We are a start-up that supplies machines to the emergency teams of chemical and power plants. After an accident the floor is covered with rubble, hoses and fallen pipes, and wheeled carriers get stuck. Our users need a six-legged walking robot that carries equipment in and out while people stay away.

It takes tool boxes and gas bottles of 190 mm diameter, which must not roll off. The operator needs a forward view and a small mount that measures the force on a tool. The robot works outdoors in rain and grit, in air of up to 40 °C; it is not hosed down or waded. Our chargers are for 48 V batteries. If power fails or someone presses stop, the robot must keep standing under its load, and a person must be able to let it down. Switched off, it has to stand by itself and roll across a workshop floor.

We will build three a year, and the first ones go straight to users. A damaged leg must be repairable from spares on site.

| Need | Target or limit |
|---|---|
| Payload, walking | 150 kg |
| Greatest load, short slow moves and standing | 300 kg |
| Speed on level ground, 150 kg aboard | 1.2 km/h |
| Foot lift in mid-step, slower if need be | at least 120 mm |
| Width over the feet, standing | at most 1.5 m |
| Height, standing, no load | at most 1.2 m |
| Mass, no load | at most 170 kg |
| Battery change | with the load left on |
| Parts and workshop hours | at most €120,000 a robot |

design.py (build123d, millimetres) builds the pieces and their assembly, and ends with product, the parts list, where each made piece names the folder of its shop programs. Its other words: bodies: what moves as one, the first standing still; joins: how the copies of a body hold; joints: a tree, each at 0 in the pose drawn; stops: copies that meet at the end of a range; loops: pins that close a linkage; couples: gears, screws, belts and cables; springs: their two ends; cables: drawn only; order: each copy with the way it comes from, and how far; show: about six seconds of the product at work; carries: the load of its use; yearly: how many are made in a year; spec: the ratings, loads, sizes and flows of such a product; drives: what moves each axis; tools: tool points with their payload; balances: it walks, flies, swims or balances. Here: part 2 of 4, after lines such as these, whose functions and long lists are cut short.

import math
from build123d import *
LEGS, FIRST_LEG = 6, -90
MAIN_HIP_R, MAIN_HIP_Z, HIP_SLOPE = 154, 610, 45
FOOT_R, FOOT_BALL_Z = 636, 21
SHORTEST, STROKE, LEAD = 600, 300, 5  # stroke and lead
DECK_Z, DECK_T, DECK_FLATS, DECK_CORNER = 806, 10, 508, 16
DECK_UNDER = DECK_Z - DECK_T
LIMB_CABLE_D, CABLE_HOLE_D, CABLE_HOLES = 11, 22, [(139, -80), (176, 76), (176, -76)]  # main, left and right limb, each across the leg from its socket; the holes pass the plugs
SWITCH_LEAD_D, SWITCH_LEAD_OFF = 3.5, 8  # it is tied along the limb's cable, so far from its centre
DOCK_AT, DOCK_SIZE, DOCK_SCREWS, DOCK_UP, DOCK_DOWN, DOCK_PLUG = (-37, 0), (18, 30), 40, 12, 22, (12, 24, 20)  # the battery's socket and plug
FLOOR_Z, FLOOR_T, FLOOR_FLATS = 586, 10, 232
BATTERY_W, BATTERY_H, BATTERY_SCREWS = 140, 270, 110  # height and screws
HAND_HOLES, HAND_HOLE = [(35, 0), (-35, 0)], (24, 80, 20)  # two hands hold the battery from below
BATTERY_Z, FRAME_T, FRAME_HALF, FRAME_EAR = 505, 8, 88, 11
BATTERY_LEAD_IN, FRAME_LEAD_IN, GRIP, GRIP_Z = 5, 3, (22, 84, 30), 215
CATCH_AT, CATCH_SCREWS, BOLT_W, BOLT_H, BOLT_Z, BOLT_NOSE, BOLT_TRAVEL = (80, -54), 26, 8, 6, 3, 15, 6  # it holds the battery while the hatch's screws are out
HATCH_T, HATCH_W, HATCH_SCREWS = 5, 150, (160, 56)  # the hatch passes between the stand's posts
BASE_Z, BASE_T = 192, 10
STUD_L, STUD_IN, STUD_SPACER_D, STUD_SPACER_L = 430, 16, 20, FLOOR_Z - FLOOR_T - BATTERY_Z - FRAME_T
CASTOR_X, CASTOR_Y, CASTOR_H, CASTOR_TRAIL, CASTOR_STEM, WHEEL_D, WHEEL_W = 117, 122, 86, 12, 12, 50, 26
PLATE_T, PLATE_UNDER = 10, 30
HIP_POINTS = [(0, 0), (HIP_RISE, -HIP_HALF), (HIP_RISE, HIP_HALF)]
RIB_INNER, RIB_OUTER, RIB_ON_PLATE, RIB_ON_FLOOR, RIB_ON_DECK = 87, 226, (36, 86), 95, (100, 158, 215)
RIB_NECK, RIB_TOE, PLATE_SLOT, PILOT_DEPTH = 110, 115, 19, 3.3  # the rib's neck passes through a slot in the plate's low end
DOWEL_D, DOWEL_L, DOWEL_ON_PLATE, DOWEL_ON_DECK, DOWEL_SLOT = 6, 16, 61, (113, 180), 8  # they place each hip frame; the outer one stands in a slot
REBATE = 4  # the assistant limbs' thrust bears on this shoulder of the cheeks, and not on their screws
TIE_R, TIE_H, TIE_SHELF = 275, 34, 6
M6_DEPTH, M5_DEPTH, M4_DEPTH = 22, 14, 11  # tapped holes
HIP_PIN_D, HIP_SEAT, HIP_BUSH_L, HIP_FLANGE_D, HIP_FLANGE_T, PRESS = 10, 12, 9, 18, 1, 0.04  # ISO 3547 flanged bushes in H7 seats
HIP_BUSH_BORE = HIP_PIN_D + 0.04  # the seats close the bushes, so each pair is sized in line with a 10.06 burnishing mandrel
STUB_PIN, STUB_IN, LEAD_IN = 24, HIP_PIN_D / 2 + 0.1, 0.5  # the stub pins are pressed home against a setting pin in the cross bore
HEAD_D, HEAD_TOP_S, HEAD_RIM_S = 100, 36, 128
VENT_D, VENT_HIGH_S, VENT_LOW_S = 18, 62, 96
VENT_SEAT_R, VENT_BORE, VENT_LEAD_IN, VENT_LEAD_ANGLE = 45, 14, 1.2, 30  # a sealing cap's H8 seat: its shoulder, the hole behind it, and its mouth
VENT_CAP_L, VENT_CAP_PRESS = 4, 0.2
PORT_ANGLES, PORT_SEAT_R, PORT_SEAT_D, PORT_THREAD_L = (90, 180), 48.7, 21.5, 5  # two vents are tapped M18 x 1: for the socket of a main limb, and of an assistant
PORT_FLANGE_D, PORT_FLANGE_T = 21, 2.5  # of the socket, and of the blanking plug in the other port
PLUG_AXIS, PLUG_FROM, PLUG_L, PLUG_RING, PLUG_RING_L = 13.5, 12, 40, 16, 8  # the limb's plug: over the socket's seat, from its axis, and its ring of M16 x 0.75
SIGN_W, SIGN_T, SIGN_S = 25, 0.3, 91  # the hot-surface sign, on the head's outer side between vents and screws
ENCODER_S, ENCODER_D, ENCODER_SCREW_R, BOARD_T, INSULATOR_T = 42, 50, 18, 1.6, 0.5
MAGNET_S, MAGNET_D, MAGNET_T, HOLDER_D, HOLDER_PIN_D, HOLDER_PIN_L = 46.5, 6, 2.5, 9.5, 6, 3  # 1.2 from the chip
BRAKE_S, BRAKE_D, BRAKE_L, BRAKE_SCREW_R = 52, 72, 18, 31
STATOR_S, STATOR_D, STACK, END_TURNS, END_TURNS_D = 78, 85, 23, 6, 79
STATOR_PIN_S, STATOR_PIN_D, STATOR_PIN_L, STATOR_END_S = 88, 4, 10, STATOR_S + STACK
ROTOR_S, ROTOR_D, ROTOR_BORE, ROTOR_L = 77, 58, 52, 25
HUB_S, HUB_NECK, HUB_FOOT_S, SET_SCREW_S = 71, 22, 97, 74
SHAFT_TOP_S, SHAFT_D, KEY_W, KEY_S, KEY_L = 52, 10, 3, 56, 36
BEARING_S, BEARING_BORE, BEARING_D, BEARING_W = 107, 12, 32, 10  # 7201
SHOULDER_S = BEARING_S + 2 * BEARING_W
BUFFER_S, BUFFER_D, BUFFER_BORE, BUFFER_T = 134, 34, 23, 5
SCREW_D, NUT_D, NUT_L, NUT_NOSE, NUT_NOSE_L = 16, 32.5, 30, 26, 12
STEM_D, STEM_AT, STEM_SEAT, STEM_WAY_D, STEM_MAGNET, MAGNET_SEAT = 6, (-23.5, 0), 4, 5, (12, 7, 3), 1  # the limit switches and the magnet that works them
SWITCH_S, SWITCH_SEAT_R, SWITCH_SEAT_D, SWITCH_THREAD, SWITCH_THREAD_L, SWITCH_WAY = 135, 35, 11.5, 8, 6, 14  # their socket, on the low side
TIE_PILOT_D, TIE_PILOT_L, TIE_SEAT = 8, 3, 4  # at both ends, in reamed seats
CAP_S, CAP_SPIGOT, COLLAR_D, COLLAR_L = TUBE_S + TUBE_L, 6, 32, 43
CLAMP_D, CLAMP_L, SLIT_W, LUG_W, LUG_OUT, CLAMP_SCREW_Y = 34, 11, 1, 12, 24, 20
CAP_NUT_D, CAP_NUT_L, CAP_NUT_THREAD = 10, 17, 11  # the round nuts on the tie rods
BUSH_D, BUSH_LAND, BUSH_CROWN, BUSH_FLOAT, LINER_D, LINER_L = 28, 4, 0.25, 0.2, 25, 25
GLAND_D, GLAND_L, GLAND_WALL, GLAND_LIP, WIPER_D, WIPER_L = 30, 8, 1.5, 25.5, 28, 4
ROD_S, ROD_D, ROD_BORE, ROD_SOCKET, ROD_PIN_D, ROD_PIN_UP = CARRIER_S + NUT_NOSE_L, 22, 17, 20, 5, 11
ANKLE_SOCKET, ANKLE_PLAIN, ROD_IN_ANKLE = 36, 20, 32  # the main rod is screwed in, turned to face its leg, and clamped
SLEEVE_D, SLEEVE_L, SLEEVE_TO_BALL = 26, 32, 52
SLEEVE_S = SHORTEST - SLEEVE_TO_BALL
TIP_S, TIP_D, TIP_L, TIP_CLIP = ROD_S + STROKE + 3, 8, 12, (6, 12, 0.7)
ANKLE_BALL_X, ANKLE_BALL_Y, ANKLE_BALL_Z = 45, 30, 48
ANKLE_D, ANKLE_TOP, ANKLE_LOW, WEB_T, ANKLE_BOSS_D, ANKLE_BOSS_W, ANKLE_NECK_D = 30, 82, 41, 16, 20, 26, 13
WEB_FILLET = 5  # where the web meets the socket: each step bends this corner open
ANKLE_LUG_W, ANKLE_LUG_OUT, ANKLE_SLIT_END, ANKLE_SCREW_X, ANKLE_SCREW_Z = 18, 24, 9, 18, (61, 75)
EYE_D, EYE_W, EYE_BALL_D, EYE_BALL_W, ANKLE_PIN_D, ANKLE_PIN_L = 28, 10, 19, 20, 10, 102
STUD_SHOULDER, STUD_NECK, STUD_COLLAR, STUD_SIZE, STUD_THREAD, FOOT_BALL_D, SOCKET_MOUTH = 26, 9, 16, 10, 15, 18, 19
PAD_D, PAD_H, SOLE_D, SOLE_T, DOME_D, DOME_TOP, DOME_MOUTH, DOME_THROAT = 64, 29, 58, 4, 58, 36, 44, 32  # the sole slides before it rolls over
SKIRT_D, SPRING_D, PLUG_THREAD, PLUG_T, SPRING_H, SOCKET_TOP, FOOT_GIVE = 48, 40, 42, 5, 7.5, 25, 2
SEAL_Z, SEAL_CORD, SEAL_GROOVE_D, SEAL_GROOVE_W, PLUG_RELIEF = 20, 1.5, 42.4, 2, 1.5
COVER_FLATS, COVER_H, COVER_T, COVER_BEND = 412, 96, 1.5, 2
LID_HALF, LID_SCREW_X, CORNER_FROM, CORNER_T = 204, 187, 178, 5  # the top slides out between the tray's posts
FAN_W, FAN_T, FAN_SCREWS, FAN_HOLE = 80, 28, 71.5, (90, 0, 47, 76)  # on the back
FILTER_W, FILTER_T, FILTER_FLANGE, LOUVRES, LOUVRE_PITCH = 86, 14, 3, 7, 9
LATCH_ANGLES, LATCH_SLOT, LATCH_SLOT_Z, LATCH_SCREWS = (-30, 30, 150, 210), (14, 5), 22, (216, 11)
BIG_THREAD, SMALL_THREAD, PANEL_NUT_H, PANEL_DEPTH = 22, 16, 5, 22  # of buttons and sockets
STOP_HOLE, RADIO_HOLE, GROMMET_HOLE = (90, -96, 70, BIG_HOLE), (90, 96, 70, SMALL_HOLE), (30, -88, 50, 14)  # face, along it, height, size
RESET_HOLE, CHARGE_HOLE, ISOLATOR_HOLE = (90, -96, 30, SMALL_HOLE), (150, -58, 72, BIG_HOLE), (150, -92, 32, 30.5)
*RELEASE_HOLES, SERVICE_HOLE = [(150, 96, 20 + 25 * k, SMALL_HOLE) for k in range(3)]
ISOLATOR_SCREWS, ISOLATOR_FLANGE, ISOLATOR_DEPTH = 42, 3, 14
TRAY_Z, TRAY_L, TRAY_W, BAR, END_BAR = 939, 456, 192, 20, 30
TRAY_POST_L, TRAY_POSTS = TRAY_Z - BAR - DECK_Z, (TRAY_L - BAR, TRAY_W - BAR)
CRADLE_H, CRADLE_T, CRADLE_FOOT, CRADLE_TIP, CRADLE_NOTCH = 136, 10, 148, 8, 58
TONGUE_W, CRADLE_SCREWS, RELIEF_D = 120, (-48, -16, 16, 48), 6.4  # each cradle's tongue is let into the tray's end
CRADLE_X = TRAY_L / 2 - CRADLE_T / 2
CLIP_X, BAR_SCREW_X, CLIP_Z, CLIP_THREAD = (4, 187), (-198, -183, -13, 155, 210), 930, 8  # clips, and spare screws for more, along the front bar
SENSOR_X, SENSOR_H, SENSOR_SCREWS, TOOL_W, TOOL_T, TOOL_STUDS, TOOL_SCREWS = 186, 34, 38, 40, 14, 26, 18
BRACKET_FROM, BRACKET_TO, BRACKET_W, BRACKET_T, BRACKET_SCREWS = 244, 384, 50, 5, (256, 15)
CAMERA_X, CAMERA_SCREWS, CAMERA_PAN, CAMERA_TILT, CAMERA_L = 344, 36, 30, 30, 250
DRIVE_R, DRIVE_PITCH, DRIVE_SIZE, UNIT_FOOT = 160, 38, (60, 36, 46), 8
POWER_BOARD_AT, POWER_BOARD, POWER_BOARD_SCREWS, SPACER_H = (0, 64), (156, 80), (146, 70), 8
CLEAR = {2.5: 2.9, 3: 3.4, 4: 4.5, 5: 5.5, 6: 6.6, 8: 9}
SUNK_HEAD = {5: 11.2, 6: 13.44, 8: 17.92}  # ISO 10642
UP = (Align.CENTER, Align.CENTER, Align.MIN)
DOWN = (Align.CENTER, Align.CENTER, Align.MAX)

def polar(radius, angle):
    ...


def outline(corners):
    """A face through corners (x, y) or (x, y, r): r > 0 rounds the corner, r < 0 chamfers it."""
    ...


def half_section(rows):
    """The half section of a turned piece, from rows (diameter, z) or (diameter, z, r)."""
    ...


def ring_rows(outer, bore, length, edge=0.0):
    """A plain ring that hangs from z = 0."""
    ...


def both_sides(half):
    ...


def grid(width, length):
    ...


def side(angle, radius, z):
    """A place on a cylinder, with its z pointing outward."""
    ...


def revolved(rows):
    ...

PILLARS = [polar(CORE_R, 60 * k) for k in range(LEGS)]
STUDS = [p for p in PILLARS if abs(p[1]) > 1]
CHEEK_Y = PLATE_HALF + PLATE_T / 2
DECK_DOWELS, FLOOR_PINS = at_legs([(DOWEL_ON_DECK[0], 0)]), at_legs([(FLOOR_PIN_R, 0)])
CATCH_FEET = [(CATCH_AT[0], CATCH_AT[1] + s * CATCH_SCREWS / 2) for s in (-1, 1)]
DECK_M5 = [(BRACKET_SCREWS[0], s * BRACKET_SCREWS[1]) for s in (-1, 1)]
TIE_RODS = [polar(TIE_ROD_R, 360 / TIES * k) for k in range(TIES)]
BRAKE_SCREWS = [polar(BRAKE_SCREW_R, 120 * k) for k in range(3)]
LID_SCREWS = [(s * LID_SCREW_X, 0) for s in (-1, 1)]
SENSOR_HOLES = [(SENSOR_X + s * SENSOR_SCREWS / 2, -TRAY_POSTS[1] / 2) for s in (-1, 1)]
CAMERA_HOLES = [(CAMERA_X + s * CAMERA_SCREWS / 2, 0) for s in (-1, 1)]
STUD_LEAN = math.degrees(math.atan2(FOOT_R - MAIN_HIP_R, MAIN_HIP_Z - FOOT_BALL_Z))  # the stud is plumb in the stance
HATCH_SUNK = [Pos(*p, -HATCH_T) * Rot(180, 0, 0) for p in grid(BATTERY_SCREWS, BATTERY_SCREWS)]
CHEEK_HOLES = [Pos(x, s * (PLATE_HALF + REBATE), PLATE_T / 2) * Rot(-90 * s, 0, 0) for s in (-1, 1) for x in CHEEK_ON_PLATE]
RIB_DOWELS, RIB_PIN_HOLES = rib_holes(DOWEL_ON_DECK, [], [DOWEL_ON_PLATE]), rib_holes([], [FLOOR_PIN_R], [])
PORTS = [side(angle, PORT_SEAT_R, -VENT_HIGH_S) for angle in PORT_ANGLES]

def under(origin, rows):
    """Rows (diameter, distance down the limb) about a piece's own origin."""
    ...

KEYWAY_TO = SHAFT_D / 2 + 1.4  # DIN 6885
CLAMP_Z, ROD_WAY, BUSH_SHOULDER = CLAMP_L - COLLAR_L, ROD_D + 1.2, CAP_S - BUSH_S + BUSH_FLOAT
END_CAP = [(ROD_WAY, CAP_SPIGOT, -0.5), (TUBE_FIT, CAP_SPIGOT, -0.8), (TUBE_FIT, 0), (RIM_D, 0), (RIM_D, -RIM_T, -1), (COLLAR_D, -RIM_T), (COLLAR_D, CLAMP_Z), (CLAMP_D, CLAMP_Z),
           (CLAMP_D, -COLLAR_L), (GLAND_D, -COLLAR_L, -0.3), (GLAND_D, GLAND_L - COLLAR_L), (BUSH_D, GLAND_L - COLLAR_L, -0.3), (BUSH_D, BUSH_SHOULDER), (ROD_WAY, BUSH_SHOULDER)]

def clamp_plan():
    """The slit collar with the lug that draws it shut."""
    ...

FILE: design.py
def make_end_cap():
    clamp = Pos(0, 0, -COLLAR_L) * clamp_plan()
    with BuildPart() as cap:
        extrude(clamp, CLAMP_L, dir=(0, 0, 1))
        Hole(GLAND_D / 2 + 1)
        revolve(half_section(END_CAP), Axis.Z)
        with Locations((0, 0, CLAMP_Z)):
            Box(SLIT_W, LUG_OUT, CLAMP_L, align=(Align.CENTER, Align.MIN, Align.MAX), mode=Mode.SUBTRACT)
            Box(CLAMP_D, CLAMP_D / 2, SLIT_W, align=(Align.CENTER, Align.MIN, Align.MIN), mode=Mode.SUBTRACT)
        with Locations(Pos(0, CLAMP_SCREW_Y, CLAMP_Z - CLAMP_L / 2) * Rot(0, 90, 0)):
            Cylinder(CLEAR[3] / 2, LUG_W / 2, align=UP, mode=Mode.SUBTRACT)
            Cylinder(1.5, LUG_W / 2, align=DOWN, mode=Mode.SUBTRACT)
        with Locations(*[(*p, CAP_SPIGOT) for p in TIE_RODS]):
            CounterBoreHole(CLEAR[6] / 2, TIE_PILOT_D / 2, TIE_SEAT)
        with Locations((*STEM_AT, CAP_SPIGOT)):
            CounterSinkHole(STEM_D / 2 + 0.05, STEM_D / 2 + LEAD_IN, STEM_SEAT, 90)
    return cap.part


# At the end of a 300 mm step the main rod presses on it with 1.1 kN at the rated load and 1.7 kN with 300 kg: 3 MPa, and 0.75 MPa m/s of the 1.8 that it takes dry.
LINER_BORE, LAND_D, LAND_AT = ROD_D + 0.07, BUSH_D - 0.06, (LINER_L - BUSH_LAND) / 2
ROD_BUSH = [(LINER_D, 0, -0.3), (LAND_D - 2 * BUSH_CROWN, 0), (LAND_D, -LAND_AT), (LAND_D, -LAND_AT - BUSH_LAND), (LAND_D - 2 * BUSH_CROWN, -LINER_L), (LINER_D, -LINER_L, -0.3)]


def make_rod_bush():
    return revolved(ROD_BUSH)


# The cap's slit collar clamps the gland, which shuts the bush in. The wiper snaps into its groove, behind a lip.
WIPER_GROOVE_END = GLAND_WALL + WIPER_L + 0.2
WIPER_GLAND = [(ROD_WAY, 0, -0.3), (GLAND_D - 0.03, 0, -0.4), (GLAND_D - 0.03, -GLAND_L, -0.3), (GLAND_LIP, -GLAND_L, -0.4), (GLAND_LIP, -WIPER_GROOVE_END),
               (WIPER_D, -WIPER_GROOVE_END), (WIPER_D, -GLAND_WALL), (ROD_WAY, -GLAND_WALL)]


def make_wiper_gland():
    return revolved(WIPER_GLAND)


def make_buffer():
    return revolved(ring_rows(BUFFER_D, BUFFER_BORE, BUFFER_T))


ROD_SLEEVE = [(ROD_D + 0.05, 0, -0.4), (SLEEVE_D, 0, -0.4), (SLEEVE_D, -SLEEVE_L, -1.5), (10, -SLEEVE_L), (10, -ROD_SOCKET), (ROD_D + 0.05, -ROD_SOCKET)]


def make_rod_sleeve():
    with BuildPart() as sleeve:
        revolve(half_section(ROD_SLEEVE), Axis.Z)
        with Locations(side(0, 0, ROD_PIN_UP - ROD_SOCKET)):
            Hole(ROD_PIN_D / 2)
    return sleeve.part


# ---------------------------------------------------------------- ankle and foot
WEB_R = ANKLE_BOSS_D / 2 + 1
WEB_TOP = ANKLE_BALL_Z + WEB_R


def ankle_web():
    """The web from the rod's socket to the cross pin, and down to the land of the foot's stud."""
    land = [tuple(Vector(s * STUD_COLLAR / 2, STUD_SHOULDER).rotate(Axis.Z, -STUD_LEAN))[:2] for s in (-1, 1)]
    to_pin = Vector(ANKLE_BALL_X, ANKLE_BALL_Z) - Vector(land[1])
    rise = math.atan2(to_pin.Y, to_pin.X) - math.asin(WEB_R / to_pin.length)
    nose = (ANKLE_BALL_X + WEB_R / math.tan(rise / 2), WEB_TOP, WEB_R)
    return Plane.XZ * outline([(-5, ANKLE_LOW), (0, ANKLE_LOW, 5.2), *land, nose, (-5, WEB_TOP)])


def ankle_plan(reach=0.0):
    """The socket with its clamp's lug, and so much of the web, as seen along the limb."""
    with BuildSketch() as plan:
        Circle(ANKLE_D / 2)
        Rectangle(ANKLE_LUG_OUT, ANKLE_LUG_W, align=(Align.MAX, Align.CENTER))
        if reach:
            Rectangle(reach, WEB_T, align=(Align.MIN, Align.CENTER))
        fillet([v for v in plan.vertices() if abs(v.Y) > 1 and abs(v.X) < ANKLE_D / 2], 5.2)
        fillet(plan.vertices().group_by(Axis.X)[0], 1)
    return plan.face()


ANKLE_SCREW_SEATS = [Pos(-ANKLE_SCREW_X, ANKLE_LUG_W / 2, z) * Rot(-90, 0, 0) for z in ANKLE_SCREW_Z]


def make_ankle_block():
    blend, socket = (Pos(0, 0, ANKLE_LOW) * ankle_plan(reach) for reach in (ANKLE_D * 0.75, 0))
    over_web = [(ANKLE_D, WEB_TOP, WEB_FILLET), (2 * ANKLE_D, WEB_TOP), (2 * ANKLE_D, ANKLE_TOP), (ANKLE_D, ANKLE_TOP)]
    with BuildPart() as ankle:
        extrude(blend, WEB_TOP + WEB_FILLET - ANKLE_LOW, dir=(0, 0, 1))
        revolve(half_section(over_web), Axis.Z, mode=Mode.SUBTRACT)
        extrude(socket, ANKLE_TOP - ANKLE_LOW, dir=(0, 0, 1))
        extrude(ankle_web(), WEB_T / 2, both=True)
        with Locations(Pos(ANKLE_BALL_X, 0, ANKLE_BALL_Z) * Rot(90, 0, 0)):
            Cylinder(ANKLE_BOSS_D / 2, ANKLE_BOSS_W)
            Cylinder(ANKLE_NECK_D / 2, 2 * ANKLE_BALL_Y - EYE_BALL_W)
            Hole(ANKLE_PIN_D / 2)
        with Locations((0, 0, ANKLE_TOP)):
            Cylinder(ROD_D / 2, ANKLE_SOCKET, align=DOWN, mode=Mode.SUBTRACT)
            CounterSinkHole((ROD_D + 0.05) / 2, ROD_D / 2 + LEAD_IN, ANKLE_PLAIN, 90)
        with Locations((-ANKLE_SLIT_END, 0, ANKLE_LOW)):
            Box(ANKLE_LUG_OUT, SLIT_W, ANKLE_TOP - ANKLE_LOW, align=(Align.MAX, Align.CENTER, Align.MIN), mode=Mode.SUBTRACT)
        with Locations(*ANKLE_SCREW_SEATS):
            Cylinder(CLEAR[5] / 2, ANKLE_LUG_W / 2, align=DOWN, mode=Mode.SUBTRACT)
            Cylinder(2.5, ANKLE_LUG_W + 2, align=DOWN, mode=Mode.SUBTRACT)
        with Locations(Rot(0, STUD_LEAN, 0) * Pos(0, 0, STUD_SHOULDER)):
            Cylinder(STUD_SIZE / 2, STUD_THREAD + 5, align=UP, mode=Mode.SUBTRACT)
    return ankle.part


PIN_SHOULDER = ANKLE_BALL_Y + EYE_BALL_W / 2 - 0.5
ANKLE_PIN = both_sides([(0, ANKLE_PIN_L / 2), (8, ANKLE_PIN_L / 2, -0.8), (8, PIN_SHOULDER + 2), (6.2, PIN_SHOULDER + 2), (6.2, PIN_SHOULDER), (ANKLE_PIN_D, PIN_SHOULDER, -0.4)])


def make_ankle_pin():
    return revolved(ANKLE_PIN)


SPRING_Z = SOLE_T + PLUG_T
FOOT_CAP = [(DOME_MOUTH, DOME_TOP), (DOME_D - 4, DOME_TOP - 2, 8), (DOME_D, PAD_H + 1), (DOME_D, PAD_H), (SKIRT_D, PAD_H), (SKIRT_D, SOLE_T, -1),
            (PLUG_THREAD, SOLE_T, -0.6), (PLUG_THREAD, SPRING_Z - PLUG_RELIEF), (PLUG_THREAD + 0.4, SPRING_Z - PLUG_RELIEF), (PLUG_THREAD + 0.4, SPRING_Z),
            (SPRING_D + 1, SPRING_Z), (SPRING_D + 1, SPRING_Z + SPRING_H), (SPRING_D + 0.1, SPRING_Z + SPRING_H + 1),
            (SPRING_D + 0.1, SEAL_Z - SEAL_GROOVE_W / 2), (SEAL_GROOVE_D, SEAL_Z - SEAL_GROOVE_W / 2), (SEAL_GROOVE_D, SEAL_Z + SEAL_GROOVE_W / 2),
            (SPRING_D + 0.1, SEAL_Z + SEAL_GROOVE_W / 2), (SPRING_D + 0.1, SOCKET_TOP), (DOME_THROAT, SOCKET_TOP), (DOME_THROAT, SOCKET_TOP + 3)]
FOOT_PLUG = [(0, PLUG_T), (PLUG_THREAD, PLUG_T, -0.7), (PLUG_THREAD, 0, -0.7), (0, 0)]
PLUG_PINS = [(s * 14, 0) for s in (-1, 1)]
FOOT_PAD = [(0, 0), (SOLE_D, 0, 3), (PAD_D, PAD_H - 9, 20), (PAD_D, PAD_H, 2.5), (SKIRT_D + 0.1, PAD_H), (SKIRT_D + 0.1, SOLE_T), (0, SOLE_T)]


def make_foot_cap():
    return revolved(FOOT_CAP)


def make_foot_plug():
    with BuildPart() as plug:
        revolve(half_section(FOOT_PLUG), Axis.Z)
        with Locations(*PLUG_PINS):  # for a pin spanner
            Cylinder(2, 3, align=UP, mode=Mode.SUBTRACT)
    return plug.part


def make_foot_pad():
    return revolved(FOOT_PAD)


# ---------------------------------------------------------------- cover, tray and brackets
WALL_H = COVER_H - COVER_T


def wall_plan():
    """Three faces of the cover, from corner to corner on the side of -y."""
    inner = COVER_FLATS - 2 * COVER_T
    ins = [polar(inner / math.sqrt(3), 180 + 60 * k) for k in range(4)]
    outs = [polar(COVER_FLATS / math.sqrt(3), 180 + 60 * k) for k in (1, 2)]
    ends = [tuple(Vector(*p) + Vector(*polar(COVER_T, a)))[:2] for p, a in ((ins[0], 210), (ins[3], 330))]
    return outline([ins[0], (*ins[1], COVER_BEND), (*ins[2], COVER_BEND), ins[3], ends[1], *[(*p, COVER_BEND + COVER_T) for p in outs[::-1]], ends[0]])


def on_wall(face, along, height):
    return Rot(0, 0, face) * Pos(COVER_FLATS / 2, along, height) * Rot(0, 90, 0)


def make_cover_wall(holes=()):
    with BuildPart() as wall:
        extrude(wall_plan(), WALL_H)
        with Locations(*[on_wall(face, 0, LATCH_SLOT_Z) for face in LATCH_ANGLES if face % 360 > 180]):
            Box(*LATCH_SLOT[::-1], 4 * COVER_T, mode=Mode.SUBTRACT)
        for face, along, height, diameter in holes:
            with Locations(on_wall(face + 180, along, height)):
                Cylinder(diameter / 2, 4 * COVER_T, mode=Mode.SUBTRACT)
    return wall.part


def make_cover_front():
    return make_cover_wall()


FAN_SCREW_HOLES = [(FAN_HOLE[0], FAN_HOLE[1] + x, FAN_HOLE[2] + y, CLEAR[4]) for x, y in grid(FAN_SCREWS, FAN_SCREWS)]
ISOLATOR_SCREW_HOLES = [(*ISOLATOR_HOLE[:2], ISOLATOR_HOLE[2] + s * ISOLATOR_SCREWS / 2, CLEAR[4]) for s in (-1, 1)]

BACK_HOLES = (STOP_HOLE, RESET_HOLE, RADIO_HOLE, GROMMET_HOLE, FAN_HOLE, *FAN_SCREW_HOLES, CHARGE_HOLE, ISOLATOR_HOLE, *ISOLATOR_SCREW_HOLES, *RELEASE_HOLES, SERVICE_HOLE)


def make_cover_back():
    return make_cover_wall(BACK_HOLES)


def make_cover_top():
    side_x = COVER_FLATS / math.sqrt(3) / 2
    quarter = [(LID_HALF, COVER_FLATS - LID_HALF * math.sqrt(3), 5), (side_x, COVER_FLATS / 2, COVER_BEND + COVER_T)]
    with BuildPart() as top:
        extrude(outline(both_sides(quarter + [(-x, y, r) for x, y, r in reversed(quarter)])), COVER_T)
        with Locations(*LID_SCREWS):
            Hole(CLEAR[4] / 2)
    return top.part


def make_cover_corner():
    """It closes the corner that the top leaves open, and takes the top's screw."""
    inner = COVER_FLATS - 2 * COVER_T
    half = inner - CORNER_FROM * math.sqrt(3)
    with BuildPart() as corner:
        extrude(outline([(inner / math.sqrt(3), 0, 2), (CORNER_FROM, half, 2), (CORNER_FROM, -half, 2)]), -CORNER_T)
        with Locations(LID_SCREWS[1]):
            Hole(2)
    return corner.part


CLIP_HOLES, BAR_HOLES = ([Pos(x, -TRAY_W / 2, CLIP_Z - TRAY_Z) * Rot(90, 0, 0) for x in row] for row in (CLIP_X, BAR_SCREW_X))
RECESS_X = TRAY_L / 2 - CRADLE_T
CRADLE_HOLES = [Pos(0, y, -BAR / 2) * side(angle, RECESS_X, 0) for angle in (180, 0) for y in CRADLE_SCREWS]


def make_tray():
    window = (TRAY_L - BAR) / 2 - END_BAR
    with BuildPart() as tray:
        with BuildSketch():
            RectangleRounded(TRAY_L, TRAY_W, 1)
            with GridLocations(window + BAR, 0, 2, 1):
                RectangleRounded(window, TRAY_W - 2 * BAR, 6.5, mode=Mode.SUBTRACT)
            with GridLocations(2 * CRADLE_X, 0, 2, 1):
                Rectangle(CRADLE_T, TONGUE_W + 0.2, mode=Mode.SUBTRACT)
            with GridLocations(2 * RECESS_X + RELIEF_D, 0, 2, 1):  # the cutter's run-out, under the cradle's shoulders
                SlotCenterToCenter(TONGUE_W + 0.2, RELIEF_D, rotation=90, mode=Mode.SUBTRACT)
        extrude(amount=-BAR)
        with Locations(*grid(*TRAY_POSTS)):
            CounterBoreHole(CLEAR[6] / 2, 5.5, 6)
        for places, diameter, depth in ((CRADLE_HOLES, 6, END_BAR - CRADLE_T), ([Pos(*p) for p in SENSOR_HOLES], 4, M4_DEPTH), (CLIP_HOLES + BAR_HOLES, 4, CLIP_THREAD)):
            with Locations(*places):
                Cylinder(diameter / 2, depth, align=DOWN, mode=Mode.SUBTRACT)
    return tray.part


TRAY_POST_THREAD = 20


def make_tray_post():
    with BuildPart() as post:
        Box(BAR, BAR, TRAY_POST_L, align=UP)
        with Locations(Pos(0, 0, TRAY_POST_L), Rot(180, 0, 0)):
            Cylinder(3, TRAY_POST_THREAD, align=DOWN, mode=Mode.SUBTRACT)
    return post.part


TONGUE_HOLES = [(x, -BAR / 2, CRADLE_T / 2) for x in CRADLE_SCREWS]


def make_cradle():
    mouth = TRAY_W / 2 - CRADLE_TIP
    notch = (mouth ** 2 + CRADLE_NOTCH ** 2) / (2 * CRADLE_NOTCH)
    half = [(TONGUE_W / 2, -BAR, -1), (TONGUE_W / 2, 0), (CRADLE_FOOT / 2, 0), (TRAY_W / 2, CRADLE_H, 2)]
    with BuildPart() as cradle:
        extrude(outline(half + [(-x, *rest) for x, *rest in reversed(half)]), CRADLE_T / 2, both=True)
        with BuildSketch():
            with Locations((0, CRADLE_H - CRADLE_NOTCH + notch)):
                Circle(notch)
            with Locations((0, 41)):
                RectangleRounded(88, 50, 10)
            with Locations(*[(s * TONGUE_W / 2, -RELIEF_D / 2) for s in (-1, 1)]):  # the cutter's run-out
                Circle(RELIEF_D / 2)
        extrude(amount=CRADLE_T / 2, both=True, mode=Mode.SUBTRACT)
        with Locations(*TONGUE_HOLES):
            CounterSinkHole(CLEAR[6] / 2, SUNK_HEAD[6] / 2, CRADLE_T, 90)
    return cradle.part


TOOL_HOLES = [(0, s * TOOL_SCREWS / 2) for s in (-1, 1)]


def make_tool_plate():
    with BuildPart() as plate:
        with BuildSketch():
            RectangleRounded(TOOL_W, TOOL_W, 3)
        extrude(amount=-TOOL_T)
        with Locations(*grid(TOOL_STUDS, TOOL_STUDS)):
            Hole(2)
        with Locations(*TOOL_HOLES):
            CounterBoreHole(CLEAR[4] / 2, 4, 4)
    return plate.part


def make_camera_bracket():
    with BuildPart() as bracket:
        with BuildSketch():
            with Locations(((BRACKET_TO - BRACKET_FROM) / 2, 0)):
                RectangleRounded(BRACKET_TO - BRACKET_FROM, BRACKET_W, 8)
            with Locations(*[(x - BRACKET_FROM, y) for x, y in DECK_M5 + CAMERA_HOLES]):
                Circle(CLEAR[5] / 2, mode=Mode.SUBTRACT)
        extrude(amount=BRACKET_T)
    return bracket.part


def make_power_board():
    with BuildPart() as board:
        Box(*POWER_BOARD, BOARD_T, align=UP)
        with Locations(*grid(*POWER_BOARD_SCREWS)):
            Hole(1.6)
    return board.part


# ---------------------------------------------------------------- bought parts
def make_screw(size, length):
    """ISO 4762"""
    head, key = {2.5: (4.5, 2), 3: (5.5, 2.5), 4: (7, 3), 5: (8.5, 4), 6: (10, 5), 8: (13, 6)}[size]
    with BuildPart() as screw:
        Cylinder(head / 2, size, align=UP)
        Cylinder(size / 2, length, align=DOWN)
        with BuildSketch(Plane.XY.offset(size)):
            RegularPolygon(key / 2, 6, major_radius=False)
        extrude(amount=-0.55 * size, mode=Mode.SUBTRACT)
    return screw.part


def make_sunk_screw(size, length):
    """ISO 10642"""
    head = SUNK_HEAD[size]
    with BuildPart() as screw:
        revolve(half_section([(0, 0), (head, 0), (size, (size - head) / 2), (size, -length), (0, -length)]), Axis.Z)
        with BuildSketch():
            RegularPolygon({5: 3, 6: 4, 8: 5}[size] / 2, 6, major_radius=False)
        extrude(amount=-0.4 * size, mode=Mode.SUBTRACT)
    return screw.part


def make_nut(size, flats, height, collar=0.0):
    with BuildPart() as nut:
        with BuildSketch():
            RegularPolygon(flats / 2, 6, major_radius=False)
        extrude(amount=height)
        if collar:
            Cylinder(flats / 2 - 0.5, height + collar, align=UP)
        Hole(size / 2)
    return nut.part


def make_flange_nut():
    """ISO 4161 M8"""
    with BuildPart() as nut:
        revolve(half_section([(0, 0), (17.9, 0), (17.9, 1.2), (13, 2.4), (0, 2.4)]), Axis.Z)
        add(make_nut(8, 13, 8))
        Hole(4)
    return nut.part


def make_cap_nut():
    """The round nut of a cylinder's tie rod, with a socket for a 5 mm key."""
    with BuildPart() as nut:
        Cylinder(CAP_NUT_D / 2, CAP_NUT_L, align=UP)
        Cylinder(3, CAP_NUT_THREAD, align=UP, mode=Mode.SUBTRACT)
        with BuildSketch(Plane.XY.offset(CAP_NUT_L)):
            RegularPolygon(2.5, 6, major_radius=False)
        extrude(amount=-4, mode=Mode.SUBTRACT)
    return nut.part


def make_pin(diameter, length):
    return revolved([(0, 0), (diameter, 0, -0.4), (diameter, length, -0.4), (0, length)])


def make_pull_pin(diameter, length, size):
    """ISO 8735, with a thread to draw it by"""
    return revolved([(0, 0), (diameter, 0, -0.3), (diameter, length, -0.4), (size, length), (size, length - 1.6 * size), (0, length - 1.6 * size)])


def make_stud(diameter, length):
    return revolved(ring_rows(diameter, 0, length, 0.3))


def make_ring(outer, bore, length, edge=0.0):
    return revolved(ring_rows(outer, bore, length, edge))


def make_hip_bush():
    """It is drawn into its ear from the inside, up to its flange, and then sized."""
    bore, outer, end = HIP_BUSH_BORE, HIP_SEAT + PRESS, HIP_FLANGE_T - HIP_BUSH_L
    return revolved([(bore, HIP_FLANGE_T, -0.5), (HIP_FLANGE_D, HIP_FLANGE_T), (HIP_FLANGE_D, 0), (outer, 0), (outer, end, -0.4), (bore, end, -0.3)])


def make_stator():
    turns, stack = END_TURNS, -STACK
    with BuildPart() as stator:
        revolve(half_section([(ROTOR_D + 3, turns, -2), (END_TURNS_D, turns, -2), (END_TURNS_D, 0), (STATOR_D - 0.05, 0, -0.3), (STATOR_D - 0.05, stack), (END_TURNS_D, stack),
                              (END_TURNS_D, stack - turns, -2), (ROTOR_D + 3, stack - turns, -2), (ROTOR_D + 3, stack), (ROTOR_D + 1, stack), (ROTOR_D + 1, 0), (ROTOR_D + 3, 0)]), Axis.Z)
        with Locations((-END_TURNS_D / 2 - 0.1, 0, 0)):  # keyway
            Box(STATOR_PIN_L, STATOR_PIN_D + 0.1, STACK, align=(Align.MAX, Align.CENTER, Align.MAX), mode=Mode.SUBTRACT)
    return stator.part


def make_rotor():
    return revolved([(ROTOR_BORE, 0, -0.4), (ROTOR_D, 0), (ROTOR_D, -ROTOR_L), (ROTOR_BORE, -ROTOR_L, -0.4)])


def make_bearing_inner_ring():
    # Balls and cage are drawn as a collar on this ring
    return revolved([(BEARING_BORE, 0), (18.4, 0), (18.4, -2), (24.9, -2), (24.9, 2 - BEARING_W), (18.4, 2 - BEARING_W), (18.4, -BEARING_W), (BEARING_BORE, -BEARING_W)])


BRAKE_DISC = (52, 11, 4)  # diameter, depth under the mounting face, thickness


def make_brake():
    disc, depth, thick = BRAKE_DISC
    with BuildPart() as brake:
        revolve(half_section([(24, 0), (BRAKE_D, 0, -0.5), (BRAKE_D, -BRAKE_L + 3), (disc + 2, -BRAKE_L + 3), (disc + 2, -BRAKE_L), (24, -BRAKE_L),
                              (24, -depth - thick - 0.2), (disc + 1, -depth - thick - 0.2), (disc + 1, 0.2 - depth), (24, 0.2 - depth)]), Axis.Z)
        with Locations(*BRAKE_SCREWS):
            Hole(CLEAR[3] / 2)
    return brake.part


def make_brake_disc():
    # The head is closed with the brake released, so that the key's round end turns the disc into line
    disc, depth, thick = BRAKE_DISC
    with BuildPart() as rotor:
        revolve(half_section([(SHAFT_D, -3), (22, -3), (22, -depth), (disc, -depth), (disc, -depth - thick), (22, -depth - thick), (22, -BRAKE_L), (SHAFT_D, -BRAKE_L, -1)]), Axis.Z)
        Box(KEYWAY_TO, KEY_W, BRAKE_L, align=(Align.MIN, Align.CENTER, Align.MAX), mode=Mode.SUBTRACT)
    return rotor.part


KEY_SEAT = Plane.YZ.offset(SHAFT_D / 2 - 1.8)
CLIP_S, JOURNAL_D = TIP_S + TIP_L, BEARING_BORE + 0.01  # k5


def make_ball_screw():
    rows = [(0, SHAFT_TOP_S + HOLDER_PIN_L + 0.5), (HOLDER_PIN_D, SHAFT_TOP_S + HOLDER_PIN_L + 0.5), (HOLDER_PIN_D, SHAFT_TOP_S), (SHAFT_D, SHAFT_TOP_S, -0.5),
            (SHAFT_D, HUB_FOOT_S), (BEARING_BORE, HUB_FOOT_S), (BEARING_BORE, BEARING_S + 1), (JOURNAL_D, BEARING_S + 1.5),
            (JOURNAL_D, SHOULDER_S), (SCREW_D, SHOULDER_S), (SCREW_D, TIP_S), (TIP_D, TIP_S), (TIP_D, CLIP_S), (TIP_CLIP[0], CLIP_S), (TIP_CLIP[0], CLIP_S + 0.75),
            (TIP_D, CLIP_S + 0.75), (TIP_D, CLIP_S + 3, -0.5), (0, CLIP_S + 3)]
    with BuildPart() as screw:
        revolve(half_section(under(SHOULDER_S, rows)), Axis.Z)
        with BuildSketch(KEY_SEAT):
            with Locations((0, SHOULDER_S - KEY_S - KEY_L / 2)):
                SlotOverall(KEY_L, KEY_W - 0.02, rotation=90)  # P9
        extrude(amount=KEY_W, mode=Mode.SUBTRACT)
    return screw.part


def make_key():
    with BuildPart() as key:
        with BuildSketch(KEY_SEAT):
            SlotOverall(KEY_L, KEY_W, rotation=90)
        extrude(amount=KEY_W)
    return key.part


def make_ball_nut():
    return revolved([(SCREW_D + 0.2, 0), (NUT_D, 0, -0.5), (NUT_D, -NUT_L), (NUT_NOSE, -NUT_L), (NUT_NOSE, -NUT_L - NUT_NOSE_L, -0.9), (SCREW_D + 0.2, -NUT_L - NUT_NOSE_L)])


def make_locknut():
    with BuildPart() as nut:
        revolve(half_section([(BEARING_BORE, 0), (17, 0), (22, 1.5), (22, 6), (BEARING_BORE, 6)]), Axis.Z)
        with PolarLocations(11, 4):
            Box(4, 3, 20, mode=Mode.SUBTRACT)
    return nut.part


def make_e_clip(groove, outer, thick):
    with BuildPart() as clip:
        Cylinder(outer / 2, thick, align=UP)
        Hole(groove / 2)
        Box(outer / 2, 0.88 * groove, 4 * thick, align=(Align.MIN, Align.CENTER, Align.CENTER), mode=Mode.SUBTRACT)
    return clip.part


def make_wiper():
    tip = WIPER_L + 2.4
    return revolved([(ROD_D + 2, 0), (WIPER_D + 0.2, 0, -0.4), (WIPER_D + 0.2, -WIPER_L), (GLAND_LIP - 0.4, -WIPER_L), (ROD_D + 0.6, -tip), (ROD_D - 0.6, -tip), (ROD_D - 0.6, 1 - tip), (ROD_D + 2, -2)])


def make_head_socket():
    """Its elbow turns to any side; here it points along x."""
    with BuildPart() as socket:
        revolve(half_section([(0, -PORT_THREAD_L), (VENT_D, -PORT_THREAD_L), (VENT_D, 0), (PORT_FLANGE_D, 0), (PORT_FLANGE_D, PORT_FLANGE_T), (18, PORT_FLANGE_T),
                              (18, PLUG_AXIS + 9, 5), (0, PLUG_AXIS + 9)]), Axis.Z)
        with Locations(side(0, 0, PLUG_AXIS)):
            Cylinder(PLUG_RING / 2, PLUG_FROM + PLUG_RING_L, align=UP)
    return socket.part


def make_port_plug():
    """Its O-ring seals on the port's spot face."""
    # Plug and captive O-ring are one piece
    with BuildPart() as blank:
        revolve(half_section([(0, -PORT_THREAD_L), (VENT_D, -PORT_THREAD_L, -0.6), (VENT_D, 0), (PORT_FLANGE_D, 0), (PORT_FLANGE_D, PORT_FLANGE_T, -0.5), (0, PORT_FLANGE_T)]), Axis.Z)
        with BuildSketch(Plane.XY.offset(PORT_FLANGE_T)):
            RegularPolygon(3, 6, major_radius=False)
        extrude(amount=-4, mode=Mode.SUBTRACT)
    return blank.part


def make_vent_cap():
    """It is pressed home on its rim, with the closed face outward."""
    # The steel cup and its rubber skin are one piece
    outer, hollow = VENT_D + VENT_CAP_PRESS, VENT_CAP_L - 1.5
    return revolved([(0, hollow), (VENT_BORE + 1, hollow), (VENT_BORE + 1, 0), (outer, 0, -0.5), (outer, VENT_CAP_L, -0.2), (0, VENT_CAP_L)])


def make_limb_plug():
    """Locking ring, shell, and the gland that grips the cable's jacket."""
    return revolved([(0, PLUG_RING_L), (PLUG_RING, PLUG_RING_L), (PLUG_RING, 0, -0.5), (21, 0, -0.5), (21, 14, -0.5), (18, 14), (18, PLUG_L - 10), (19, PLUG_L - 10),
                     (19, PLUG_L - 3), (14, PLUG_L), (0, PLUG_L)])


def make_heat_sign():
    """It is bent round the head."""
    with BuildPart() as sign:
        Cylinder(HEAD_D / 2 + SIGN_T, SIGN_W)
        Hole(HEAD_D / 2)
        Box(HEAD_D, SIGN_W, HEAD_D, align=(Align.MIN, Align.CENTER, Align.CENTER), mode=Mode.INTERSECT)
    return sign.part


def make_switch_socket():
    return revolved([(0, -SWITCH_THREAD_L), (SWITCH_THREAD, -SWITCH_THREAD_L), (SWITCH_THREAD, 0), (10.5, 0), (10.5, 3), (8, 3), (8, 12, -0.5), (6, 12), (6, 6), (0, 6)])


def make_rod_end():
    """The eye's centre is the origin; the shank points up."""
    with BuildPart() as eye:
        Cylinder(EYE_D / 2, EYE_W, rotation=(90, 0, 0))
        Cylinder(5, SLEEVE_TO_BALL - ROD_SOCKET, align=UP)
        Sphere(EYE_BALL_D / 2 + 0.03, rotation=(90, 0, 0), mode=Mode.SUBTRACT)
    return eye.part


def make_rod_end_ball():
    with BuildPart() as ball:
        Sphere(EYE_BALL_D / 2)
        Box(EYE_BALL_D, EYE_BALL_D, 14.6, mode=Mode.INTERSECT)
        Cylinder(6, EYE_BALL_W)
        Hole(ANKLE_PIN_D / 2)
    return ball.part


def make_ball_stud():
    with BuildPart() as stud:
        Sphere(FOOT_BALL_D / 2)
        revolve(half_section([(0, 0), (STUD_NECK, 0), (STUD_NECK, 8), (STUD_COLLAR, STUD_SHOULDER - 5), (STUD_COLLAR, STUD_SHOULDER), (STUD_SIZE, STUD_SHOULDER),
                              (STUD_SIZE, STUD_SHOULDER + STUD_THREAD, -0.8), (0, STUD_SHOULDER + STUD_THREAD)]), Axis.Z)
        with Locations((0, 0, STUD_SHOULDER - 2)):
            with GridLocations(0, 13 + 4, 1, 2):  # spanner flats
                Box(STUD_COLLAR, 4, STUD_SHOULDER - 12, align=DOWN, mode=Mode.SUBTRACT)
    return stud.part


def make_ball_socket():
    top, seat = SOCKET_TOP - FOOT_BALL_Z, SPRING_Z + SPRING_H - FOOT_BALL_Z
    nose = SPRING_Z + FOOT_GIVE - FOOT_BALL_Z  # it lands on the plug before the discs lie flat
    with BuildPart() as socket:
        revolve(half_section([(0, 0), (SOCKET_MOUTH, top), (SPRING_D, top, -0.3), (SPRING_D, seat), (20, seat), (20, nose, -1), (0, nose)]), Axis.Z)
        Sphere(FOOT_BALL_D / 2 + 0.03, mode=Mode.SUBTRACT)
    return socket.part


def make_foot_seal():
    with BuildPart() as seal:
        Torus((SPRING_D + SEAL_CORD) / 2, SEAL_CORD / 2)
    return seal.part


def make_foot_spring():
    # Three discs in series, 7.95 free: 0.6 kN as fitted, 2.5 kN at the stop. Drawn as a plain ring
    return revolved([(20.4, 0), (SPRING_D, 0), (SPRING_D, SPRING_H), (20.4, SPRING_H)])


AXLE_Z = WHEEL_D / 2 - CASTOR_H


def make_castor_fork():
    # The fork swivels on its stem; here both are one piece
    with BuildPart() as fork:
        revolve(half_section([(0, BASE_T), (CASTOR_STEM, BASE_T), (CASTOR_STEM, 0), (22, 0), (22, -18), (44, -20, 3), (46, -32), (0, -32)]), Axis.Z)
        legs = Plane.YZ * outline([(-15, -31), (15, -31), (6 - CASTOR_TRAIL, AXLE_Z - 9, 5), (-10 - CASTOR_TRAIL, AXLE_Z - 9, 5)])
        for x in (WHEEL_W / 2 + 1, -WHEEL_W / 2 - 4):
            extrude(Pos(x, 0, 0) * legs, 3, dir=(1, 0, 0))
        with Locations(Pos(0, -CASTOR_TRAIL, AXLE_Z) * Rot(0, 90, 0)):
            Cylinder(4, WHEEL_W + 16)
    return fork.part


def make_castor_wheel():
    return revolved(both_sides([(8.1, WHEEL_W / 2 + 0.8), (16, WHEEL_W / 2 + 0.8), (18, WHEEL_W / 2), (WHEEL_D, WHEEL_W / 2, 5)]))


def make_battery():
    with BuildPart() as battery:
        with BuildSketch():
            RectangleRounded(BATTERY_W, BATTERY_W, 10)
        extrude(amount=BATTERY_H)
        chamfer(battery.edges().group_by(Axis.Z)[-1], BATTERY_LEAD_IN)
        with Locations((*DOCK_AT, BATTERY_H)):
            Box(*DOCK_PLUG, align=UP)
        chamfer(battery.edges().group_by(Axis.Z)[-1], 2)
        with Locations((BATTERY_W / 2, 0, GRIP_Z)):  # recessed handle
            Box(*GRIP, align=(Align.MAX, Align.CENTER, Align.CENTER), mode=Mode.SUBTRACT)
        with Locations((BATTERY_W / 2, CATCH_AT[1], FRAME_T + BOLT_Z + BOLT_H + 0.5)):  # notch for the catch
            Box(BOLT_TRAVEL, BOLT_W + 3, BOLT_H + 2, align=(Align.MAX, Align.CENTER, Align.MAX), mode=Mode.SUBTRACT)
        with BuildSketch():
            with Locations(*HAND_HOLES):
                RectangleRounded(*HAND_HOLE[:2], 10)
        extrude(amount=HAND_HOLE[2], mode=Mode.SUBTRACT)
        with Locations(*grid(BATTERY_SCREWS, BATTERY_SCREWS)):
            Cylinder(3, 12, align=UP, mode=Mode.SUBTRACT)
    return battery.part


def make_battery_socket():
    """The battery's plug enters from below as the battery goes home."""
    mouth = (DOCK_PLUG[0] + 0.4, DOCK_PLUG[1] + 0.4)
    with BuildPart() as socket:
        with BuildSketch(Plane.XY.offset(-DOCK_DOWN)):
            RectangleRounded(*DOCK_SIZE, 3)
        extrude(amount=DOCK_DOWN + DOCK_UP)
        with Locations((0, 0, -DOCK_DOWN)):
            Box(*mouth, DOCK_DOWN - DECK_T, align=UP, mode=Mode.SUBTRACT)
        chamfer(socket.faces().sort_by(Axis.Z)[0].inner_wires()[0].edges(), 1.8)
        with BuildSketch():
            RectangleRounded(DOCK_SIZE[0] + 4, DOCK_SCREWS + 7, 3)
            with GridLocations(0, DOCK_SCREWS, 1, 2):
                Circle(CLEAR[3] / 2, mode=Mode.SUBTRACT)
        extrude(amount=3)
    return socket.part


CATCH_L, CATCH_H, TAB_W, TAB_X = 17, 12, 5, -6


def make_catch_case():
    with BuildPart() as case:
        Box(CATCH_L, CATCH_SCREWS + 8, 3, align=UP)
        Box(CATCH_L, BOLT_W + 6, CATCH_H, align=UP)
        with Locations((0, 0, BOLT_Z - 0.05)):
            Box(CATCH_L, BOLT_W + 0.1, BOLT_H + 0.1, align=UP, mode=Mode.SUBTRACT)
        with Locations((TAB_X, 0, BOLT_Z)):
            Box(TAB_W + BOLT_TRAVEL, TAB_W + 0.2, CATCH_H, align=(Align.MIN, Align.CENTER, Align.MIN), mode=Mode.SUBTRACT)
        with GridLocations(0, CATCH_SCREWS, 1, 2):
            Hole(CLEAR[3] / 2)
    return case.part


def make_catch_bolt():
    """The rising battery pushes the bevel back; a thumb on the tab lets it go."""
    top = BOLT_Z + BOLT_H
    with BuildPart() as bolt:
        extrude(Plane.XZ * outline([(-BOLT_NOSE, top), (-BOLT_NOSE, top - 0.5), (BOLT_H - 0.5 - BOLT_NOSE, BOLT_Z), (CATCH_L / 2, BOLT_Z), (CATCH_L / 2, top)]), BOLT_W / 2, both=True)
        with Locations((TAB_X, 0, top)):
            Box(TAB_W, TAB_W, CATCH_H, align=(Align.MIN, Align.CENTER, Align.MIN))
    return bolt.part


def make_fan():
    """It stands on the wall, with its guard outward."""
    # Frame, motor and guard are one piece, and the blades are left out
    with BuildPart() as fan:
        with BuildSketch():
            RectangleRounded(FAN_W, FAN_W, 4)
            Circle(FAN_HOLE[3] / 2, mode=Mode.SUBTRACT)
            with Locations(*grid(FAN_SCREWS, FAN_SCREWS)):
                Circle(CLEAR[4] / 2, mode=Mode.SUBTRACT)
        extrude(amount=FAN_T)
        Cylinder(16, FAN_T, align=UP)
        with BuildSketch(Plane.XY.offset(FAN_T)):
            for radius in (32, 24):
                Circle(radius)
                Circle(radius - 2, mode=Mode.SUBTRACT)
            Rectangle(FAN_W, 2)
            Rectangle(2, FAN_W)
        extrude(amount=-2)
    return fan.part


def make_fan_filter():
    """It stands on the fan with x downward, so that its louvres shed the rain."""
    # Frame and snap-on louvre are one piece, and the mat between them is left out
    window = LOUVRES * LOUVRE_PITCH
    with BuildPart() as louvre:
        with BuildSketch():
            RectangleRounded(FILTER_W, FILTER_W, 4)
            Rectangle(window + 4, window, mode=Mode.SUBTRACT)
        extrude(amount=FILTER_T)
        with Locations(*[Pos(LOUVRE_PITCH * (k - (LOUVRES - 1) / 2), 0, FILTER_T - 4.5) * Rot(0, -35, 0) for k in range(LOUVRES)]):
            Box(LOUVRE_PITCH + 3, window + 2, 1.2)
        with Locations(*level(grid(FAN_SCREWS, FAN_SCREWS), FILTER_T)):
            CounterBoreHole(CLEAR[4] / 2, 4, FILTER_T - FILTER_FLANGE)
    return louvre.part


def make_thumb_screw():
    """DIN 653 M4 x 8"""
    return revolved([(0, 3.5), (16, 3.5, -0.4), (16, 0, -0.4), (4, 0), (4, -8, -0.4), (0, -8)])


PLUG_H = 6


def make_unit(length, width, height, plugs=2):
    """A cased electronic unit on a flanged foot, with keyed sockets on top."""
    with BuildPart() as unit:
        Box(length + 2 * UNIT_FOOT, width, 3, align=UP)
        Box(length, width, height, align=UP)
        with Locations((0, 0, height)):
            with GridLocations(length / plugs, 0, plugs, 1):
                Box(length / plugs - 3, width - 8, PLUG_H, align=UP)
        with GridLocations(length + UNIT_FOOT, 0, 2, 1):
            Hole(CLEAR[3] / 2)
    return unit.part


def make_spacer():
    with BuildPart() as spacer:
        with BuildSketch():
            RegularPolygon(2.75, 6, major_radius=False)
        extrude(amount=SPACER_H)
        Cylinder(1.5, 6, align=DOWN)
        with Locations((0, 0, SPACER_H)):
            Cylinder(1.5, 6, align=DOWN, mode=Mode.SUBTRACT)
    return spacer.part


def make_latch():
    """Its origin is on the deck at the cover's wall; x points outward."""
    # Base, lever and hook are drawn shut and as one piece
    hook = LATCH_SLOT_Z - LATCH_SLOT[1] / 2
    lever = Plane.XZ * outline([(0, 2), (17, 2), (15, 9, 2), (7, 15, 2), (7, hook + 8, 2), (0, hook + 8), (0, hook + 3), (-4, hook + 3), (-4, hook), (0, hook)])
    with BuildPart() as latch:
        with Locations((LATCH_SCREWS[0] - COVER_FLATS / 2, 0)):
            Box(18, 30, 2, align=UP)
            with GridLocations(0, 2 * LATCH_SCREWS[1], 1, 2):
                Hole(CLEAR[3] / 2)
        extrude(lever, 6, both=True)
    return latch.part


def make_stop_button():
    return revolved([(0, -32), (BIG_THREAD, -32), (BIG_THREAD, 0), (29, 0), (29, 6), (18, 8), (18, 14), (32, 14), (32, 22, 5), (0, 24)])


def make_radio():
    return revolved([(0, -26), (SMALL_THREAD, -26), (SMALL_THREAD, 0), (36, 0), (34, 16, 5), (0, 16)])


def make_button():
    """The button lies sunk in its collar, so that nothing presses it by chance."""
    return revolved([(0, -PANEL_DEPTH), (SMALL_THREAD, -PANEL_DEPTH), (SMALL_THREAD, 0), (20, 0), (20, 6, -0.8), (15, 6), (15, 3), (13, 3), (13, 4.5, 1), (0, 4.5)])


def make_panel_socket(size):
    """It is drawn with its cap on."""
    return revolved([(0, -PANEL_DEPTH), (size, -PANEL_DEPTH), (size, 0), (size + 5, 0), (size + 5, 3), (size + 2, 3), (size + 2, 11, 2), (0, 11)])


def make_isolator():
    """The switch stands outside the wall, with x downward; only its terminals reach in."""
    # Case and handle are one piece
    with BuildPart() as isolator:
        with BuildSketch():
            RectangleRounded(ISOLATOR_SCREWS + 10, 40, 8)
            with GridLocations(ISOLATOR_SCREWS, 0, 2, 1):
                Circle(CLEAR[4] / 2, mode=Mode.SUBTRACT)
        extrude(amount=ISOLATOR_FLANGE)
        revolve(half_section([(0, -ISOLATOR_DEPTH), (30, -ISOLATOR_DEPTH), (30, 0), (33, 0), (33, 22, 2), (0, 22)]), Axis.Z)
        with BuildSketch(Plane.XY.offset(22)):
            SlotOverall(32, 9)
        extrude(amount=14)
    return isolator.part


def make_grommet(hole, wall, bore):
    return revolved([(bore, 2), (hole + 4, 2), (hole + 4, 0), (hole, 0), (hole, -wall), (hole + 3, -wall), (hole, -wall - 2), (bore, -wall - 2)])


def make_cable_grip():
    """Squeezed in its hole, it closes on the limb's cable and on the switches' lead."""
    with BuildPart() as grip:
        add(make_grommet(CABLE_HOLE_D + 0.6, DECK_T, LIMB_CABLE_D))
        with Locations((SWITCH_LEAD_OFF, 0)):
            Hole(SWITCH_LEAD_D / 2)
    return grip.part


def make_cable_clip():
    with BuildPart() as clip:
        with BuildSketch(Plane.YZ):
            with Locations((0, 0.75)):
                Rectangle(12, 1.5)
            with Locations((-9, 4)):
                Circle(4)
                Circle(2.6, mode=Mode.SUBTRACT)
            with Locations((-6.5, 0.75)):
                Rectangle(2, 1.5)
        extrude(amount=6, both=True)
        Hole(CLEAR[4] / 2)
    return clip.part

def make_force_sensor():
    with BuildPart() as sensor:
        Box(SENSOR_SCREWS + 8, 30, 8, align=UP)
        Cylinder(12, SENSOR_H, align=UP)
        with Locations((0, 0, SENSOR_H)):
            Cylinder(14, 14, align=DOWN)
            with Locations(*TOOL_HOLES):
                Cylinder(2, 8, align=DOWN, mode=Mode.SUBTRACT)
        with GridLocations(SENSOR_SCREWS, 0, 2, 1):
            Cylinder(CLEAR[4] / 2, 8, align=UP, mode=Mode.SUBTRACT)
    return sensor.part


CAMERA_BAR = Pos(16, 0, 60) * Rot(0, 0, CAMERA_PAN) * Rot(0, CAMERA_TILT, 0)


def make_depth_camera():
    bar = CAMERA_BAR * Plane.XZ.location * outline([(-34, -15, 4), (34, -21, 4), (34, 21, 4), (-34, 15, 4)])
    with BuildPart() as camera:
        revolve(half_section([(0, 0), (74, 0, 2), (68, 15, 6), (16, 22), (16, 54), (0, 54)]), Axis.Z)
        extrude(bar, CAMERA_L / 2, both=True)
        with Locations(*[CAMERA_BAR * Pos(34, y, 0) * Rot(0, 90, 0) for y in (-40, 12, 38)]):  # projector and two lenses
            Cylinder(8, 4, mode=Mode.SUBTRACT)
        with GridLocations(CAMERA_SCREWS, 0, 2, 1):
            Cylinder(2.5, 10, align=UP, mode=Mode.SUBTRACT)
    return camera.part


# ---------------------------------------------------------------- the legs' geometry
def spot(place, x=0.0, y=0.0, z=0.0):
    return (place * Pos(x, y, z)).position


def way(place, x=0.0, y=0.0, z=1.0):
    return (spot(place, x, y, z) - place.position).normalized()


def aim(hip, target):
    """The frames of a hip's cross and of its limb when the limb points at target, and the distance to it."""
    d = (hip.inverse() * Pos(target)).position
    cross = hip * Rot(math.degrees(math.atan2(d.Y, -d.Z)), 0, 0)
    return cross, cross * Rot(0, -math.degrees(math.asin(d.X / d.length)), 0), d.length


LEG = [Rot(0, 0, FIRST_LEG + 360 / LEGS * k) for k in range(LEGS)]
SLOPE = [leg * Pos(MAIN_HIP_R, 0, MAIN_HIP_Z) * Rot(0, -HIP_SLOPE, 0) for leg in LEG]
STANCE = [spot(leg, FOOT_R, 0, FOOT_BALL_Z) for leg in LEG]


def solve_leg(k, foot):
    """For the main, left and right limb of leg k: hip, cross, limb and how far the rod is out; and the ankle."""
    cross, limb, reach = aim(SLOPE[k], foot)
    ankle = limb * Pos(0, 0, -reach)
    limbs = [(SLOPE[k], cross, limb, reach - ANKLE_TOP - SLEEVE_S)]
    for x, y in HIP_POINTS[1:]:
        hip = SLOPE[k] * Pos(x, y)
        cross, limb, reach = aim(hip, spot(ankle, ANKLE_BALL_X, math.copysign(ANKLE_BALL_Y, y), ANKLE_BALL_Z))
        limbs.append((hip, cross, limb, reach - SHORTEST))
    return limbs, ankle


SOLVED = [solve_leg(k, foot) for k, foot in enumerate(STANCE)]
HIP, CROSS, LIMB, OUT = zip(*[limb for limbs, _ in SOLVED for limb in limbs])
ANKLE = [ankle for _, ankle in SOLVED]
RODS = [limb * Pos(0, 0, -out) for limb, out in zip(LIMB, OUT)]
ASSISTANTS = [i for i in range(len(LIMB)) if i % 3]
FOOT = [leg * Pos(FOOT_R, 0, 0) for leg in LEG]
LIMB_NAME = [f"{k + 1} {kind}" for k in range(len(LEG)) for kind in ("main", "left", "right")]
INWARD = (1, 1, -1)  # the side of the main, left and right head by which the hip pin enters
PORT_OF, PORT_TURN = (0, 1, 1), (245, -70, 70)  # which port of the main, left and right head has the socket, and how far its elbow is turned from down the limb
ENTRY = [limb * PORTS[PORT_OF[i % 3]] * Rot(0, 0, PORT_TURN[i % 3]) for i, limb in enumerate(LIMB)]
STANDING = [leg * Pos(MAIN_HIP_R, 0, MAIN_HIP_Z) * Rot(90, 0, 0) for leg in LEG]  # ribs and cheeks
DRIVE = [leg * Pos(DRIVE_R, n * DRIVE_PITCH, DECK_Z) for leg in LEG for n in (0, 1, -1)]
CASTOR = [Pos(*p, BASE_Z - BASE_T) for p in grid(2 * CASTOR_X, 2 * CASTOR_Y)]
FLIP, NUT_H = Rot(180, 0, 0), 6.8
ON_DECK = Pos(0, 0, DECK_Z)
SENSOR = Pos(SENSOR_X, -TRAY_POSTS[1] / 2, TRAY_Z)
CAMERA = Pos(CAMERA_X, 0, DECK_Z + BRACKET_T)
CATCH = Pos(*CATCH_AT, BATTERY_Z + FRAME_T)
CRADLE = [Rot(0, 0, angle) * Pos(CRADLE_X, 0, TRAY_Z) * Plane.YZ.location for angle in (180, 0)]


def on_cover(*holes):
    return [ON_DECK * on_wall(*hole[:3]) for hole in holes]


def down(s, x=0.0, y=0.0):
    return Pos(x, y, -s)


def each(frames, *places):
    return [frame * place for frame in frames for place in places]


def level(points, z, turn=Rot()):
    return [Pos(*p, z) * turn for p in points]


def facing(angles, radius, z=0.0):
    return [side(angle, radius, z) for angle in angles]


def inside_cover(*holes):
    return each(on_cover(*holes), down(COVER_T) * FLIP)


# Where each copy stands
PLACES = {
    "Stand base": [Pos(0, 0, BASE_Z)],
    "Castor fork": CASTOR,
    "Castor wheel": each(CASTOR, Pos(0, -CASTOR_TRAIL, AXLE_Z) * Rot(0, 90, 0)),
    "Stand post": level(STUDS, BASE_Z),
    "Core stud": level(STUDS, FLOOR_Z + STUD_IN),
    "Stud nut": level(STUDS, BASE_Z - BASE_T, FLIP),
    "Stud spacer": level(STUDS, FLOOR_Z - FLOOR_T),
    "Battery frame": [Pos(0, 0, BATTERY_Z)],
    "Battery hatch": [Pos(0, 0, BATTERY_Z)],
    "Hatch screw": level(grid(*HATCH_SCREWS), BATTERY_Z - HATCH_T, FLIP),
    "Battery": [Pos(0, 0, BATTERY_Z)],
    "Battery screw": each([Pos(0, 0, BATTERY_Z)], *HATCH_SUNK),
    "Catch case": [CATCH],
    "Catch bolt": [CATCH],
    "Catch screw": level(CATCH_FEET, BATTERY_Z + FRAME_T + 3),
    "Core floor": [Pos(0, 0, FLOOR_Z)],
    "Pillar": level(PILLARS, DECK_UNDER),
    "Floor screw": level([p for p in PILLARS if p not in STUDS], FLOOR_Z - FLOOR_T, FLIP),
    "Floor pin": level(FLOOR_PINS, FLOOR_Z - FLOOR_T, FLIP),
    "Hip plate": each(SLOPE, Pos(0, 0, PLATE_UNDER)),
    "Rib": STANDING,
    "Rib screw": each(SLOPE, *level([(x, 0) for x in RIB_ON_PLATE], PLATE_UNDER, FLIP)) + each(LEG, Pos(RIB_ON_FLOOR, 0, FLOOR_Z - FLOOR_T) * FLIP),
    "Hip screw": each(SLOPE, Pos(0, 0, PLATE_UNDER + PILOT_DEPTH) * FLIP),
    "Dowel": each(STANDING, *[hole * down(DOWEL_L / 2) for hole in RIB_DOWELS]),
    "Cheek": each(STANDING, Pos(0, 0, -CHEEK_Y)),
    "Left cheek": each(STANDING, Pos(0, 0, CHEEK_Y)),
    "Cheek screw": each(SLOPE, *[Pos(0, 0, PLATE_UNDER) * hole * Pos(0, 0, PLATE_T - REBATE) for hole in CHEEK_HOLES]),
    "Corner tie": [Rot(0, 0, 60 * k) * Pos(TIE_R, 0, DECK_UNDER) for k in range(LEGS)],
    "Deck": [ON_DECK],
    "Cable grip": each(LEG, *level(CABLE_HOLES, DECK_Z)),
    "Battery socket": [Pos(*DOCK_AT, DECK_Z)],
